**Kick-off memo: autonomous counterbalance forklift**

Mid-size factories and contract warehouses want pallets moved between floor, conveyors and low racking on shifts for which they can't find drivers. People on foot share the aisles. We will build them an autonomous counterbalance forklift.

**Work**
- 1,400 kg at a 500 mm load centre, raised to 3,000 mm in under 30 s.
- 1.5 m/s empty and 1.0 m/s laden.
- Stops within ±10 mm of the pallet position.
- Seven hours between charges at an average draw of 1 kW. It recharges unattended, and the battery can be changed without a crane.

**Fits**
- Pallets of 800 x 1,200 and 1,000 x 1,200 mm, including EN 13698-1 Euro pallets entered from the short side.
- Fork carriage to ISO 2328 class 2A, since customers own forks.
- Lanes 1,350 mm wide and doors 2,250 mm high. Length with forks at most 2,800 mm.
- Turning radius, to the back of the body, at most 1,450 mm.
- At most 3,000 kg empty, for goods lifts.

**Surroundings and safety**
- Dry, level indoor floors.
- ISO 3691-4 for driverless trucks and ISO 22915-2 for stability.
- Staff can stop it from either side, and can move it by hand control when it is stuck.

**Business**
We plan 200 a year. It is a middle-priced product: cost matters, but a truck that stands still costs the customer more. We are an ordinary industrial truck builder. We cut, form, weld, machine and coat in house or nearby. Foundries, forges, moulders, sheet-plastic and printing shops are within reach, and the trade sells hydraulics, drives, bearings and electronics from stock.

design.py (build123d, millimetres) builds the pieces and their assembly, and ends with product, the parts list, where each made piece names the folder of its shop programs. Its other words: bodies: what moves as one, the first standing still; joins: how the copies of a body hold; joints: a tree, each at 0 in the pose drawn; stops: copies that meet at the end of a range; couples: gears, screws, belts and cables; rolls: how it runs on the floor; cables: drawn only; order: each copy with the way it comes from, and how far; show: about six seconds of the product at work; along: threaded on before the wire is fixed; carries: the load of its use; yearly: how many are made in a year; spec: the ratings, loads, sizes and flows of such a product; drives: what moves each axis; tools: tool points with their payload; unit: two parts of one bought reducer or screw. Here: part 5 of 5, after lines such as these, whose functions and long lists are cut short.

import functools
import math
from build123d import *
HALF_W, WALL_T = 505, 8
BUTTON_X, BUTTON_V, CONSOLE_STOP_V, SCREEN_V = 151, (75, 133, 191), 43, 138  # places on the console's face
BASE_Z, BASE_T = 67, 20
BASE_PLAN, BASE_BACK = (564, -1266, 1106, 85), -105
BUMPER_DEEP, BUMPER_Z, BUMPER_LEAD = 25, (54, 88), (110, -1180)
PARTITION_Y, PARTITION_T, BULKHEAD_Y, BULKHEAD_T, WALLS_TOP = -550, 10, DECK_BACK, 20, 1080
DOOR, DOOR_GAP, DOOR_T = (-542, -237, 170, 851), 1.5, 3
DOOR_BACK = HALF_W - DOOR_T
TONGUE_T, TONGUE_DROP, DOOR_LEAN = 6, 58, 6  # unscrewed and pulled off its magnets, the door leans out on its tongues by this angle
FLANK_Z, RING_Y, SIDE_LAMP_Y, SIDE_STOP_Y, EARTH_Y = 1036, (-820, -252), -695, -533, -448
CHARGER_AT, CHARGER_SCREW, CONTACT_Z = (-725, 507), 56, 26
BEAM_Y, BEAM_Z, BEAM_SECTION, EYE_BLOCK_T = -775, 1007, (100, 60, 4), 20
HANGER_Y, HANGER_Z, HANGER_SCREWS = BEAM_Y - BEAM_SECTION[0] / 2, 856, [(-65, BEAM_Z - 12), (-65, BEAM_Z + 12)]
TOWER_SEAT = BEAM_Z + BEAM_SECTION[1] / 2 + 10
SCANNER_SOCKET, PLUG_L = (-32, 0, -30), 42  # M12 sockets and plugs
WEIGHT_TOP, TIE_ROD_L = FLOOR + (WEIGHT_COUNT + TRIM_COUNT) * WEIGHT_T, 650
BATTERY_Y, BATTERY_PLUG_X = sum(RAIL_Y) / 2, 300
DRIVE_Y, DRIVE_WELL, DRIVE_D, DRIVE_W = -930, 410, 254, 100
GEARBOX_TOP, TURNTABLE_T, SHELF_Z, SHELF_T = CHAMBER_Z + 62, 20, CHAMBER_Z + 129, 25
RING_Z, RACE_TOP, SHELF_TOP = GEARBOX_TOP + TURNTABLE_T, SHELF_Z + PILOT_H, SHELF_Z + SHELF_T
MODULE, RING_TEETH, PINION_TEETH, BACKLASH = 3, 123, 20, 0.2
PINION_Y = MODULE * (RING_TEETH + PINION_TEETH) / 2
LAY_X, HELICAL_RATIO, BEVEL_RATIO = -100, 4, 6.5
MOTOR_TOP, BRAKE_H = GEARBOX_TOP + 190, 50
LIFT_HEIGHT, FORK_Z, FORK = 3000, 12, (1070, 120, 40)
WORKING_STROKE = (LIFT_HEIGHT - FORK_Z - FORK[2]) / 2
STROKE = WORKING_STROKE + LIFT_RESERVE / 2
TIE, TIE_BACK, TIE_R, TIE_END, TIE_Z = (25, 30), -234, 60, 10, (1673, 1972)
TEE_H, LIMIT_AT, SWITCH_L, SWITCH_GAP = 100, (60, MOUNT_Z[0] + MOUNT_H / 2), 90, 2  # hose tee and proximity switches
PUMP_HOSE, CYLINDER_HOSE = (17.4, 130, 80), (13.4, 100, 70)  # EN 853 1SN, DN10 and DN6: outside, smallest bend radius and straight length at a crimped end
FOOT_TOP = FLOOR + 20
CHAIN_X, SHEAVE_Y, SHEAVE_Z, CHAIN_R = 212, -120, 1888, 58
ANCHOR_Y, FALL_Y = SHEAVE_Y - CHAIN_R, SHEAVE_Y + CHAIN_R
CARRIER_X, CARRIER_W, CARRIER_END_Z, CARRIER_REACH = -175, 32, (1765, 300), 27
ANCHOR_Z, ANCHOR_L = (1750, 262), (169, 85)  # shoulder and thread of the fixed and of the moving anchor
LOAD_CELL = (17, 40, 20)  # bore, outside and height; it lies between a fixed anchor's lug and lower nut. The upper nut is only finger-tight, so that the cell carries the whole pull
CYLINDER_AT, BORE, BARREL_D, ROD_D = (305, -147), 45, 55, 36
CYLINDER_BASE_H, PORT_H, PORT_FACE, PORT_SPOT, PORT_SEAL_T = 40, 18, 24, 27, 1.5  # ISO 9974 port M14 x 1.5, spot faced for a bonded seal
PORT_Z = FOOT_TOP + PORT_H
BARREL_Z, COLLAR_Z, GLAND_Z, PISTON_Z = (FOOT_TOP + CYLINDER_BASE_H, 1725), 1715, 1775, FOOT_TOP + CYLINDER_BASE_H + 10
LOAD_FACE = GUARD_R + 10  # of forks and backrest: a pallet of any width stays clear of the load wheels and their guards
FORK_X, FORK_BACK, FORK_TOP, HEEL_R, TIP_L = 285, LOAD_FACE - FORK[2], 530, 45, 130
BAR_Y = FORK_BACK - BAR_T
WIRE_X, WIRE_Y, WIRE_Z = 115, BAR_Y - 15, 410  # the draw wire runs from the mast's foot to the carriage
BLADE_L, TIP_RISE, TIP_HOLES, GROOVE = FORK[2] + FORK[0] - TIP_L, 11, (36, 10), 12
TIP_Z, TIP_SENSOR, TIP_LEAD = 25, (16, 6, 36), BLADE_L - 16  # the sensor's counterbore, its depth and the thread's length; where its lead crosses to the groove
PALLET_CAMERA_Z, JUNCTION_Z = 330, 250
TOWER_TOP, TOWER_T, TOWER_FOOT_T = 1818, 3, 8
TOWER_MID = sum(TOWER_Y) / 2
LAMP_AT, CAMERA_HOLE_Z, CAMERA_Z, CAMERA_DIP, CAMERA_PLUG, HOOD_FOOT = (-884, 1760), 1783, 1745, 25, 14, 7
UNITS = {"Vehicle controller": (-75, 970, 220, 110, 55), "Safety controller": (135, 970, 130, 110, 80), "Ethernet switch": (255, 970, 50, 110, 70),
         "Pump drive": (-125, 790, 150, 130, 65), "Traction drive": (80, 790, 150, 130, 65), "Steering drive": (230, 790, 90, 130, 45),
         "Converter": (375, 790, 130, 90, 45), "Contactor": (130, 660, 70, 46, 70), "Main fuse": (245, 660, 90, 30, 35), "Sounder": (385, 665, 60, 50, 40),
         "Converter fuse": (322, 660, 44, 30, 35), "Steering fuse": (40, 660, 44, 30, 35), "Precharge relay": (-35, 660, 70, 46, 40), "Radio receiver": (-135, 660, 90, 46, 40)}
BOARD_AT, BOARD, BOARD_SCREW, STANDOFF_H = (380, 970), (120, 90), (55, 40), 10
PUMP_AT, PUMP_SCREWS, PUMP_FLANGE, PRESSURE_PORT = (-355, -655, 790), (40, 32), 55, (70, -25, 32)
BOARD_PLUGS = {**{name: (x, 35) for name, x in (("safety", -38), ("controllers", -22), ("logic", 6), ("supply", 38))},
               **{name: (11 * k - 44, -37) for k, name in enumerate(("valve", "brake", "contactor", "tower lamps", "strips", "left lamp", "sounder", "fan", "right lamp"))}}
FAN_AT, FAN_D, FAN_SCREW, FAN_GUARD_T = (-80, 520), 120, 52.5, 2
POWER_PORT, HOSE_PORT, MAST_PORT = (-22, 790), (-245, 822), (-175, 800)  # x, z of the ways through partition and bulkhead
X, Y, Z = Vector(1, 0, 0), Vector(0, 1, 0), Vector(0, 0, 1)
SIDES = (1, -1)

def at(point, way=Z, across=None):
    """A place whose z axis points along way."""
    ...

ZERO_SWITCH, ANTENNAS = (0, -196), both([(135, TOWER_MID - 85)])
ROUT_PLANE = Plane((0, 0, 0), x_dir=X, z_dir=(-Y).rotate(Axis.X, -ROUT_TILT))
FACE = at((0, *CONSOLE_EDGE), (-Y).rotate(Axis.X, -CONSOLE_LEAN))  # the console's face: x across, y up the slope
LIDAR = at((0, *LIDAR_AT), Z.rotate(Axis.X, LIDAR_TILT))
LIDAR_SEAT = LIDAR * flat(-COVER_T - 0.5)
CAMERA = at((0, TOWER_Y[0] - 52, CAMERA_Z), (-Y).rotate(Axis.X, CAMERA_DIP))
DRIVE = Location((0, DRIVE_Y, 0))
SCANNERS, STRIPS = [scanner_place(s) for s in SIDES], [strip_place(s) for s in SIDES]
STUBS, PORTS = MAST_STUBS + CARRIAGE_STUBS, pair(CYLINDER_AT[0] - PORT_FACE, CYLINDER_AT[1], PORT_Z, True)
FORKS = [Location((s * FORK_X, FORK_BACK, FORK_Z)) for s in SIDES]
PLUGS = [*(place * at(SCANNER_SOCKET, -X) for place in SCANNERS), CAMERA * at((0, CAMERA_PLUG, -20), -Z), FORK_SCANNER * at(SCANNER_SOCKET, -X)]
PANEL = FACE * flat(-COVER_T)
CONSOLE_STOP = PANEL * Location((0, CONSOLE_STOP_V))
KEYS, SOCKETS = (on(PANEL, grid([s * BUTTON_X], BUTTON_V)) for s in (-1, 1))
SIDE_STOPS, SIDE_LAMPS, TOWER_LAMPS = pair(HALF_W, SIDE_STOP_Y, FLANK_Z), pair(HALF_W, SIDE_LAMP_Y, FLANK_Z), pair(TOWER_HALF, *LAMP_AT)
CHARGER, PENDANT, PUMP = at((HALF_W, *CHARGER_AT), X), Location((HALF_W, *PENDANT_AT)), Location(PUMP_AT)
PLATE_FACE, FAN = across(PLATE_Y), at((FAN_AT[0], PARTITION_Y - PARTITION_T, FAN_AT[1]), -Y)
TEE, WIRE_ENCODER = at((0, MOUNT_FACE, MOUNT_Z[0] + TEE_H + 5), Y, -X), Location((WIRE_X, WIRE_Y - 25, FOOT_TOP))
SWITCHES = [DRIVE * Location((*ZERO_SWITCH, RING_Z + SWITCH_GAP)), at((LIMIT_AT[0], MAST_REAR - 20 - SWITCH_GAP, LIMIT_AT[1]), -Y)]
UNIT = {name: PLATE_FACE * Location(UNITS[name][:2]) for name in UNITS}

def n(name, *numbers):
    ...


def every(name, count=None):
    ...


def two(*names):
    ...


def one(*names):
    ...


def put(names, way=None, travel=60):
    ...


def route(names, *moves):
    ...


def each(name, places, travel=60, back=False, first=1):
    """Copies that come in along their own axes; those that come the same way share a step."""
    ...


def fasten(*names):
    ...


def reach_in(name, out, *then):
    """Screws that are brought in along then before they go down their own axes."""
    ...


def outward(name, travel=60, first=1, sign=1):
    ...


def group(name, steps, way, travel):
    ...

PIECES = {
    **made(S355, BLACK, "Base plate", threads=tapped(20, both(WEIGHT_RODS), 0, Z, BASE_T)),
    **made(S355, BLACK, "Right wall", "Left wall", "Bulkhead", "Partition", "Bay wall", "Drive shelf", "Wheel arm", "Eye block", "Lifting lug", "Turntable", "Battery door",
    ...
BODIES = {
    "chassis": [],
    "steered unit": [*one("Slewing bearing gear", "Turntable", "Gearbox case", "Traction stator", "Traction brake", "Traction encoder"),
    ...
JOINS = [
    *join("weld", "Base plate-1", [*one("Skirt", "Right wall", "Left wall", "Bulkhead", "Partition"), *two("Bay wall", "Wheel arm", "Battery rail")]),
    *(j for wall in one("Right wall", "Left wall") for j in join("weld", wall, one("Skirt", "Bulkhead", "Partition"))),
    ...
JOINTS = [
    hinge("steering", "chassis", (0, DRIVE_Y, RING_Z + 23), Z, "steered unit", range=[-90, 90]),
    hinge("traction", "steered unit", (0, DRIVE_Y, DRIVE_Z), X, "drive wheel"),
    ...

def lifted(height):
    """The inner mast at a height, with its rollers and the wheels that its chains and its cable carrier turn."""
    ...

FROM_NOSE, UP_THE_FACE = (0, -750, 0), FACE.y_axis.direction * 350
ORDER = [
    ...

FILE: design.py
    *outward("Flank nut", 40, sign=-1), *outward("Flank nut", 40, 3, -1),
    put(["Charging block-1", *two("Charging contact")], X), put("Pendant holder-1", X), *fasten("Charger screw", "Holder screw"), route(one("Pendant", "Pendant face", "Pendant stop", "Pendant start"), Z * 15, X * 110),
    put("Battery-1", X, 960), put([*two("Battery screw"), "Battery stop-1"], Z, 35), {"group": "door", "steps": [put("Battery door-1"), put(two("Door tongue"), -X), put("Door pull-1", X, 30)]},
    route("@door", Z.rotate(Axis.Y, DOOR_LEAN) * (TONGUE_DROP + 5), X * 60) | {"turn": {"at": [DOOR_BACK, DOOR[0], DOOR[2]], "axis": [0, 1, 0], "angle": DOOR_LEAN}}, *fasten("Door screw"),
    # Console, tower and covers
    put([*one("Touch panel", "Touch screen"), *every("Key switch", 3), *every("Service socket", 3), "Stop collar-1"], FACE.z_axis.direction), put("Emergency stop button-1", FACE.z_axis.direction),
    route(every("Console nut", 7), FACE.z_axis.direction * -48, UP_THE_FACE), *reach_in("Screen screw", 45, UP_THE_FACE), put(two("Antenna"), Z, 20),
    *group("tower", [
        put("Tower-1"), put("Tower back-1", Y), put("Tower foot-1", -Z), put("Head tray-1", Z), put("Lidar bracket-1", Z), put("Head back-1", Y), *outward("Tower lamp", 45),
        *(route(n("Lamp nut", k), (-s * 40, 0, 0), (-s * 10, 0, 0), (0, 0, 95)) for k, s in enumerate(SIDES, 1)),
        put("Head cowl-1", LIDAR.z_axis.direction, 180), *fasten("Cowl screw"), put("Lidar-1", LIDAR.z_axis.direction), *fasten("Lidar screw"),
        put("Camera hood-1", -Y), *fasten("Hood screw"),
        *group("camera", [put("Obstacle camera-1"), put("Lead plug-3", -CAMERA.z_axis.direction, 15)], CAMERA.z_axis.direction, 100), *fasten("Camera screw")], Z, 250), *reach_in("Tower screw, thread lock", 300, FROM_NOSE),
    put("Console-1", FACE.z_axis.direction, 450), put("Console bezel-1", FACE.z_axis.direction), *fasten("Console screw"),
    *group("shell", [put("Shell-1"), put(one("Right light strip", "Left light strip"), -ROUT_PLANE.z_dir, 20), *each("LED board", STRIPS, 20, True), *fasten("LED screw"),
                     put("Shell foot-1", Y), put(two("Shell magnet"), Y, 15)], -Y, 450),
    put(two("Cover washer"), Z, 20), *fasten("Shell screw"),
    put(two("Deck buffer"), Z, 10), put("Deck-1", Z, 180), put(n("Cover washer", 3, 4, 5, 6), Y, 10), *fasten("Deck screw"),
]


def cable(d, finish, *points, bend=None):
    """A cable through corners that are rounded to bend or 3.5 diameters, or to the sheaves' radius on the inner mast. It starts on the chassis; a name among the points changes the body."""
    body, way = "chassis", []
    for p in points:
        if isinstance(p, str):
            body = p
        else:
            way.append((body, Vector(*p)))
    headings = [(b - a).normalized() for (_, a), (_, b) in zip(way, way[1:])]
    through = [(*way[0], headings[0])]
    for (body, p), a, b in zip(way[1:], headings, headings[1:]):
        r, half = CHAIN_R if body == "inner mast" else bend or 3.5 * d, math.radians(a.get_angle(b)) / 2
        crown = [(body, p + (b - a).normalized() * r * (1 / math.cos(half) - 1), (a + b).normalized())] if half > 0.5 else []
        through += [(body, p - a * r * math.tan(half), a), *crown, (body, p + b * r * math.tan(half), b)]
    through.append((*way[-1], headings[-1]))
    kept = [b for a, b in zip([None, *through], through) if not a or (a[1] - b[1]).length > 0.5]
    return {"d": d, "finish": finish, "through": [[body, [round(v, 1) for v in p], [round(v, 3) for v in heading]] for body, p, heading in kept]}


def spot(place, *point):
    return tuple((place * Location(point)).position)


def plug(name, k):
    """The k-th socket of a unit, in rows from its top left."""
    _, _, w, h, depth = UNITS[name]
    row, column = divmod(k, (w - 16) // 12)
    return spot(UNIT[name], 14 + 12 * column - w / 2, h / 2 - 15 - 16 * row, depth - 10 * (row > 0))


def post(name, k, count=5):
    _, _, w, h, depth = UNITS[name]
    return spot(UNIT[name], w * ((k + 0.5) / count - 0.5), 10 - h / 2, depth)


def header(name):
    return spot(PLATE_FACE * Location(BOARD_AT), *BOARD_PLUGS[name], STANDOFF_H + 1.6)


def leave(socket, y, z=None):
    """Out of a socket on the plate as far as y, then up or down to z."""
    return [socket, (socket[0], y, socket[2]), *([(socket[0], y, z)] if z else [])]


def patch(d, finish, a, b, y):
    return cable(d, finish, *leave(a, y), *leave(b, y)[::-1])


def to_steered_unit(d, finish, start, x, dz, end):
    """Through the hanger and down the steering axis, where a quarter turn each way only twists it."""
    y, z = DRIVE_Y - dz - 6, HANGER_Z + dz
    return cable(d, finish, *start, (x, HANGER_Y + 55, z), (x, y, z), (x, y, MOTOR_TOP + 270), "steered unit", (*end[:2], MOTOR_TOP + 120), end)


def from_battery(dx, dz, y):
    """From the battery's plug behind the door, through the partition as far as y."""
    x, z = POWER_PORT[0] + dx, POWER_PORT[1] + dz
    return [(BATTERY_PLUG_X, BATTERY_Y - dx, z), (x, BATTERY_Y - dx, z), (x, y, z)]


def pump_hose():
    """Bowed away from the tee, so that its bend passes through the middle of the bulkhead's bush."""
    (d, r, straight), (x, z), y = PUMP_HOSE, HOSE_PORT, PUMP_AT[1] + 60
    return cable(d, DARK, (x, y, z), (x, y + straight + 10, z), (x - 18, -145, z + 24), spot(TEE, 0, 42 + straight + 45, 14), spot(TEE, 0, 42, 14), bend=r)


def cylinder_hose(s, port):
    """Out of the tee's far side, through a half turn and back along the mast's foot, where one hose passes over the other."""
    d, r, straight = CYLINDER_HOSE
    (x, y, top), z, stud = spot(TEE, s * (32 + straight + r), 14, 14), PORT_Z + s * 8, PORT_SEAL_T + 30
    return cable(d, DARK, spot(TEE, s * 32, 14, 14), (x, y, top), (x, y, z), (s * 70, y, z), spot(port, 0, 0, stud + straight + 15), spot(port, 0, 0, stud), bend=r)


def over_sheave(x):
    return [(x, ANCHOR_Y, CARRIER_END_Z[0] + 27), "inner mast", (x, ANCHOR_Y, SHEAVE_Z + CHAIN_R), (x, FALL_Y, SHEAVE_Z + CHAIN_R), "carriage"]


def through_fork(place):
    """In at the shank's back, along the covered groove and across to the tip sensor."""
    x, mid, top, heel = 7 - FORK[1] / 2, FORK[2] / 2, JUNCTION_Z - FORK_Z, FORK[2] / 2 + HEEL_R * (1 - math.tan(math.pi / 8))
    return [spot(place, *p) for p in ((0, mid, top), (x, mid, top), (x, mid, heel), (x, heel, mid), (x, TIP_LEAD, mid), (0, TIP_LEAD, TIP_Z), (0, BLADE_L + TIP_L - sum(TIP_SENSOR[1:]), TIP_Z))]


def to_mast(socket, y, dx, dz):
    """Over the partition and the battery, and out through the bulkhead."""
    x, z = MAST_PORT[0] + dx, MAST_PORT[1] + dz
    return [*leave(socket, y, OVER_Z + dz), (x, -480, OVER_Z + dz), (x, -300, z), (x, ANCHOR_Y, z)]


VEHICLE, SAFETY, SWITCH = "Vehicle controller", "Safety controller", "Ethernet switch"
RED, DARK, ORANGE, GREY, BLUE, YELLOW = (f"{colour} rubber" for colour in ("red", "black", "orange", "grey", "blue", "yellow"))
OVER_Z, UNDER_Z = WALLS_TOP + 30, BEAM_Z - 70  # over the partition, under the tower beam

# Supply rails
#   48 V, 200 A: battery, main fuse, contactor, then the traction drive (70 A, 175 A peak), the pump drive (75 A) and, through a 30 A fuse, the steering drive (10 A, 25 A peak).
#     The precharge relay lies across the contactor: it charges the drives through 22 ohm (2.2 A), and passes the coil's 24 V on once they have reached 90 per cent.
#   Charging, 100 A: the contacts lead to the battery's own port, which its BMS switches on when the vehicle controller asks for it over CAN. A hand charger in the socket behind the door wakes a flat battery.
#   24 V, 15 A: converter (fed behind the main fuse through a 10 A fuse, and switched on by the lowest key switch), output board and its 10 A fuse, then the controllers and the Ethernet switch, which supply their sensors.
#   24 V safe, 3 A: plus and return each go through a contact of the safety controller to the output board; they feed the brake, the lowering valve and the contactor's coil, so any stop drops all three.
# Loads and inputs
#   Traction motor and pump motor: their drives, three 25 mm2 phases each; the traction motor's sin/cos encoder and thermistor by a lead of their own. Steering motor with its encoder: steering drive.
#   Lowering valve: a bridge on the board holds its current, 0 to 0.6 A, at what the vehicle controller's pulse width asks for.
#   Brake, contactor, each side lamp, sounder, the two tower lamps and the two light strips: one switched output of the board each, by two-core leads. The fan runs whenever the 24 V is on.
#   Safety controller, one lead each: stop buttons, the pendant's radio receiver, bumper, the three scanners, fork tip sensors (through the sensor hub and the cable carrier), safety encoders of traction and steering,
#     zero switch, height encoder, mast switch, pressure sensor, the two chain load cells and the contactor's mirror contact. It takes the torque off all three drives.
#   Ethernet switch, with power: lidar, both cameras and touch panel; without: both controllers and the service sockets. The other key switches and the antennas: vehicle controller; the drives are on its CAN bus.
# The safety controller turns the scanners' fields with the steering and limits travel: nose first 1.5 m/s empty and 1.0 laden; 0.3 whenever the forks lead, empty or laden (ISO 3691-4), in tight turns and with the forks over 300.
#   The third scanner watches the lane of the forks: over them when they are down, under them and their load at the travelling height of 200. Its field is cut back only while the forks enter a pallet.
#   The rated load takes 103 bar at rest and about 120 while it rises. The controller ends the lift above 135 bar, when the chain load cells show 1,500 kg on the forks, and at LIFT_HEIGHT, before the pistons meet their glands, and shuts the lowering valve when the pressure falls under that of the empty carriage, before the chains go slack.
# Leads are tied to the hanger, the beam, the bulkhead and the plate. Ties are left off, and plugs are drawn only where they pass a wall
CABLES = [
    # Leaf chains BL534 and the cable carrier as two strands each
    *(cable(11, "blackened steel", *over_sheave(x), (x, FALL_Y, ANCHOR_Z[1] + 42)) for x in (s * CHAIN_X + k * 5.5 for s in SIDES for k in SIDES)),
    *(cable(16, "#1e1e20 plastic", *over_sheave(x), (x, FALL_Y, CARRIER_END_Z[1] + 25)) for x in (CARRIER_X - 8, CARRIER_X + 8)),
    cable(1, "steel", spot(WIRE_ENCODER, 0, 25, 84), "carriage", (WIRE_X, WIRE_Y, WIRE_Z - 5)),
    # Hoses
    pump_hose(), *(cylinder_hose(s, port) for s, port in zip(SIDES, PORTS)),
    # 48 V
    cable(12, RED, *from_battery(10, -10, -705), *leave(post("Main fuse", 1, 2), -705)[::-1]), patch(10, RED, post("Main fuse", 0, 2), post("Contactor", 1, 2), -678),
    patch(12, RED, post("Contactor", 0, 2), post("Traction drive", 0), -680), patch(12, RED, post("Traction drive", 0), post("Pump drive", 4), -675),
    cable(12, DARK, *from_battery(-10, -10, -690), *leave(post("Traction drive", 1), -690)[::-1]), patch(12, DARK, post("Traction drive", 1), post("Pump drive", 3), -695),
    *(cable(11, finish, *from_battery(dx, 10, -735), (300, CHARGER_AT[0], CHARGER_AT[1] + dz), (HALF_W - 22, CHARGER_AT[0], CHARGER_AT[1] + dz)) for finish, dx, dz in ((RED, 10, CONTACT_Z), (DARK, -10, -CONTACT_Z))),
    patch(6, RED, post("Main fuse", 0, 2), post("Converter fuse", 0, 2), -645), patch(6, RED, post("Converter fuse", 1, 2), plug("Converter", 0), -650),
    patch(6, RED, post("Contactor", 0, 2), post("Steering fuse", 1, 2), -662), patch(6, RED, post("Steering fuse", 0, 2), plug("Steering drive", 0), -668),
    patch(6, RED, post("Contactor", 1, 2), post("Precharge relay", 1, 2), -660), patch(6, RED, post("Precharge relay", 0, 2), post("Contactor", 0, 2), -672),
    patch(6, DARK, post("Traction drive", 1), plug("Steering drive", 1), -655), patch(6, DARK, plug("Steering drive", 1), plug("Converter", 1), -640),
    *(to_steered_unit(10, ORANGE, leave(post("Traction drive", 2 + k), -715), 14 * k - 14, -6, (14 * k - 14, DRIVE_Y + 88, GEARBOX_TOP + 175)) for k in range(3)),
    to_steered_unit(6, GREY, leave(plug("Traction drive", 3), -700), 0, 5, (84, DRIVE_Y, GEARBOX_TOP + 175)),
    *(cable(10, ORANGE, *leave(post("Pump drive", k), -715), (-225, PUMP_AT[1] - 24 * k + 12, 930), (-225, PUMP_AT[1] - 24 * k + 24, PUMP_AT[2] + 269), spot(PUMP, 77, 24 - 24 * k, 269)) for k in range(3)),
    cable(9, ORANGE, *leave(plug("Steering drive", 3), DRIVE_Y + PINION_Y - 35), (150, DRIVE_Y + PINION_Y, SHELF_TOP + 188), (46, DRIVE_Y + PINION_Y, SHELF_TOP + 188)),
    # 24 V and the board's outputs
    patch(7, DARK, plug("Converter", 7), header("supply"), -640), patch(6, DARK, header("controllers"), plug(SWITCH, 1), -660),
    patch(6, DARK, plug(SWITCH, 0), plug(SAFETY, 8), -670), patch(6, DARK, plug(SAFETY, 0), plug(VEHICLE, 16), -670),
    patch(6, GREY, header("logic"), plug(VEHICLE, 15), -715), patch(6, YELLOW, header("safety"), plug(SAFETY, 7), -680),
    patch(5, DARK, header("contactor"), plug("Precharge relay", 0), -680), patch(5, DARK, plug("Precharge relay", 3), plug("Contactor", 3), -656),
    patch(5, DARK, header("sounder"), plug("Sounder", 2), -650),
    cable(5, DARK, *leave(header("valve"), -815), spot(PUMP, -30, -155, 100), spot(PUMP, -30, -155, 32), spot(PUMP, -30, -125, 32)),
    to_steered_unit(6, DARK, leave(header("brake"), -740), 8, 12, (48, DRIVE_Y + 12, MOTOR_TOP + BRAKE_H)),
    cable(4, DARK, *leave(header("fan"), -670, FAN_AT[1] + 40), (header("fan")[0], *spot(FAN, 0, 40, 12)[1:]), spot(FAN, FAN_D / 2, 40, 12)),
    cable(5, DARK, *leave(header("right lamp"), SIDE_LAMP_Y, FLANK_Z), spot(SIDE_LAMPS[0], 0, 0, -42)),
    cable(5, DARK, *leave(header("left lamp"), SIDE_LAMP_Y, OVER_Z - 12), (-440, SIDE_LAMP_Y, OVER_Z - 12), (-440, SIDE_LAMP_Y, FLANK_Z), spot(SIDE_LAMPS[1], 0, 0, -42)),
    *(cable(4, DARK, *leave(header("strips"), -835), (s * 380, -860, UNDER_Z), spot(place, 0, 0, -40), spot(place, 0, 0, 0)) for s, place in zip(SIDES, STRIPS)),
    *(cable(5, DARK, *leave(header("tower lamps"), -800), (s * 13, LAMP_AT[0], UNDER_Z), (s * 13, *LAMP_AT), spot(place, 0, 0, -42)) for s, place in zip(SIDES, TOWER_LAMPS)),
    # Stop circuit
    *(cable(6, YELLOW, *leave(plug(SAFETY, 2 - s), -690, OVER_Z), (s * 430, SIDE_STOP_Y, OVER_Z), (s * 430, SIDE_STOP_Y, FLANK_Z), spot(place, 0, 0, -40.5)) for s, place in zip(SIDES, SIDE_STOPS)),
    cable(6, YELLOW, *leave(plug(SAFETY, 2), -700, UNDER_Z - 10), (0, -1010, UNDER_Z - 10), spot(CONSOLE_STOP, 0, 0, -100), spot(CONSOLE_STOP, 0, 0, -34)),
    *(cable(7, YELLOW, *leave(plug(SAFETY, 5 + s), -705, 895), (s * 230, -830, 895), spot(place, 0, 0, PLUG_L + 25)[:2] + (WEIGHT_TOP + 30,), spot(place, 0, 0, PLUG_L + 25), spot(place, 0, 0, 10))
      for s, place in zip(SIDES, PLUGS)),
    cable(4, YELLOW, *leave(plug(SAFETY, 5), -712, 905), (150, -1050, 700), (*BUMPER_LEAD, 420), (*BUMPER_LEAD, BASE_Z - 8), (BUMPER_LEAD[0], BASE_PLAN[1] + 5, BASE_Z - 5)),
    to_steered_unit(6, YELLOW, leave(plug(SAFETY, 9), -690, 880), -8, 12, (-8, DRIVE_Y - 8, MOTOR_TOP + BRAKE_H + 35)),
    *(patch(6, YELLOW, plug(SAFETY, k), plug(name, j), -665) for k, name, j in ((10, "Traction drive", 6), (11, "Pump drive", 6), (12, "Steering drive", 4), (13, "Contactor", 0))),
    patch(6, YELLOW, plug(SAFETY, 14), plug("Radio receiver", 5), -685),
    cable(6, YELLOW, *to_mast(plug(SAFETY, 15), -670, 0, -12), (-70, -152, 600), (-20, -152, FOOT_TOP + 18), (WIRE_X, -152, FOOT_TOP + 18), spot(WIRE_ENCODER, 0, -25, 18)),
    cable(7, YELLOW, *to_mast(plug(SAFETY, 22), -680, 11, -6), (-45, -138, 600), (0, -138, PLUGS[3].position.Z), spot(PLUGS[3], 0, 0, 10)),
    cable(5, YELLOW, *leave(plug(SAFETY, 16), -660, OVER_Z + 15), (LIMIT_AT[0], -480, OVER_Z + 15), (LIMIT_AT[0], BULKHEAD_Y - BULKHEAD_T - 8, 900), (LIMIT_AT[0], BULKHEAD_Y - BULKHEAD_T - 8, LIMIT_AT[1]), spot(SWITCHES[1], 0, 0, SWITCH_L)),
    cable(5, YELLOW, *leave(plug(SAFETY, 18), -690, 860), (84, -900, 860), spot(DRIVE, *ZERO_SWITCH, SHELF_TOP + 128), spot(SWITCHES[0], 0, 0, SWITCH_L)),
    cable(6, YELLOW, *leave(plug(SAFETY, 19), -730), (14, DRIVE_Y + PINION_Y - 14, SHELF_TOP + 308), (14, DRIVE_Y + PINION_Y - 14, SHELF_TOP + 235)),
    cable(5, YELLOW, *leave(plug(SAFETY, 20), -680, 890), (-208, -680, 890), spot(PUMP * at(PRESSURE_PORT, X), 0, 0, 77), spot(PUMP * at(PRESSURE_PORT, X), 0, 0, 54)),
    *(cable(4, YELLOW, *to_mast(plug(SAFETY, 23 + k), -690, 32 * k - 16, 11), (x, ANCHOR_Y, TIE_Z[0] - 33), (x, TIE_BACK + 21, TIE_Z[0] - 3), (s * CHAIN_X, TIE_BACK + 21, TIE_Z[0] - 3),
            (s * CHAIN_X, ANCHOR_Y - LOAD_CELL[1] / 2, TIE_Z[0] - 3)) for k, (s, x) in enumerate(((-1, -244), (1, -159)))),
    # Data and sensors
    patch(6, GREY, plug(VEHICLE, 2), plug("Pump drive", 3), -660), patch(6, GREY, plug("Pump drive", 9), plug("Traction drive", 1), -660), patch(6, GREY, plug("Traction drive", 9), plug("Steering drive", 2), -675),
    cable(5, GREY, *from_battery(0, 0, -660), *leave(plug(VEHICLE, 9), -660)[::-1]),
    patch(6, BLUE, plug(VEHICLE, 14), plug(SWITCH, 2), -698), patch(6, BLUE, plug(SAFETY, 17), plug(SWITCH, 9), -670),
    cable(6, BLUE, *leave(plug(SWITCH, 3), -705, UNDER_Z + 5), (0, TOWER_MID - 4, UNDER_Z + 5), (0, TOWER_MID - 4, TOWER_TOP + 12), spot(LIDAR_SEAT, 0, 0, 0)),
    cable(5, BLUE, *leave(plug(SWITCH, 4), -690, UNDER_Z - 20), (0, TOWER_MID - 16, UNDER_Z - 20), spot(PLUGS[2], 0, 0, PLUG_L + 36), spot(PLUGS[2], 0, 0, 10)),
    cable(6, BLUE, *leave(plug(SWITCH, 5), -675, 1075), (170, -1000, 1090), spot(PANEL, 50, SCREEN_V, -80), spot(PANEL, 50, SCREEN_V, -30)),
    *(cable(5, BLUE, *leave(plug(SWITCH, 6 + k), -710, 1065 + 10 * k), (185, -900, 1075 + 20 * k), spot(place, 0, 0, -80), spot(place, 0, 0, -42)) for k, place in enumerate(SOCKETS)),
    *(cable(5, GREY, *leave(plug(VEHICLE, 3 + k) if k else plug("Converter", 3), -700, 1065 + 10 * k), *[(-130, -720, 1065)] * (k == 0), (-185, -900, 1075 + 20 * k), spot(place, 0, 0, -80), spot(place, 0, 0, -42)) for k, place in enumerate(KEYS)),
    *(cable(3, DARK, *leave(plug(VEHICLE, 12 - 4 * k), -680, UNDER_Z + 20), (*at_plate, UNDER_Z + 20), (*at_plate, TOWER_SEAT - 14)) for k, at_plate in enumerate(ANTENNAS)),
    *(cable(7, finish, *to_mast(socket, -670, x - MAST_PORT[0], 5), *over_sheave(x), (x, FALL_Y, 170), (0, FALL_Y, z), (0, BAR_Y, z))
      for finish, socket, x, z in ((BLUE, plug(SWITCH, 10), CARRIER_X + 8, PALLET_CAMERA_Z), (DARK, plug(SAFETY, 21), CARRIER_X - 8, JUNCTION_Z))),
    *(cable(4, DARK, "carriage", (s * 45, BAR_Y + 13, JUNCTION_Z), (s * FORK_X, BAR_Y + 13, JUNCTION_Z), *through_fork(place)) for s, place in zip(SIDES, FORKS)),
]

product = {
    "name": "Autonomous counterbalance forklift, 1400 kg",
    "yearly": 200,
    "pieces": PIECES,
    "bodies": BODIES,
    "joins": JOINS,
    "joints": JOINTS,
    "stops": [{"joint": "lift", "at": 0, "between": ["Piston-1", "Cylinder base-1"]}, {"joint": "lift", "at": STROKE, "between": ["Piston-1", "Cylinder gland-1"]}],
    "couples": [
        {"follows": "pinion", "drive": "steering", "ratio": -RING_TEETH / PINION_TEETH, "between": ["Steering pinion-1", "Slewing bearing gear-1"]},
        {"follows": "lay shaft", "drive": "traction", "ratio": -BEVEL_RATIO, "between": ["Gearbox lay shaft-1", "Gearbox output-1"], "unit": True},
        {"follows": "traction rotor", "drive": "lay shaft", "ratio": -HELICAL_RATIO, "between": ["Gearbox input-1", "Gearbox lay shaft-1"], "unit": True},
        {"follows": "carriage", "drive": "lift", "ratio": 1, "cable": True},
    ],
    "drives": [
        # 1.27 N m through 35 and 123/20, and 9.5 N m through 26, less their losses
        {"joint": "steering", "by": ["Steering motor-1", "Steering shaft-1"], "rated": 240, "peak": 600, "speed": 84},
        {"joint": "traction", "by": ["Traction stator-1", "Traction rotor-1"], "rated": 232, "peak": 580, "speed": 680, "brake": True},
        # Both cylinders at the cut-out's 135 bar and at the relief valve's 150, less a tenth for friction. The lift has no brake: a check valve holds the load
        {"joint": "lift", "by": ["Cylinder barrel-1", "Piston-1"], "rated": 38600, "peak": 42900, "speed": 65, "brake": True},
    ],
    "tools": [{"on": "Fork-1", "at": [FORK_X, LOAD_FACE + 500, FORK_Z + FORK[2]], "payload_kg": 700}, {"on": "Fork-2", "at": [-FORK_X, LOAD_FACE + 500, FORK_Z + FORK[2]], "payload_kg": 700}],
    "rolls": {"along": [0, 1, 0], "wheels": [["traction", "Drive tyre-1"], ["right wheel", "Load tyre-1"], ["left wheel", "Load tyre-2"]], "driven_by": "traction"},
    "carries": [{"on": two("Fork"), "newtons": 13730}],
    "cables": CABLES,
    "order": ORDER,
    "show": [{"move": {"traction": -300}, "seconds": 1.2}, {"light": True, "seconds": 0.3}, {"move": lifted(WORKING_STROKE), "seconds": 2}, {"move": lifted(0), "seconds": 1.5},
             {"move": {"traction": 0}, "seconds": 1}, {"move": {"steering": 90}, "seconds": 0.6}, {"move": {"steering": 0}, "seconds": 0.6}],
    "spec": {"grams": 2300000, "size": [1194, 2496, 2014], "volts": 48, "watts": 1000, "run_hours": 7,
             "flows": [{"of": "oil", "bar": 160, "in": [s * (CYLINDER_AT[0] - 48), CYLINDER_AT[1], PORT_Z], "out": [s * (CYLINDER_AT[0] + BORE / 2 - 4), CYLINDER_AT[1], PISTON_Z + 3], "bore": 6} for s in SIDES]},
}
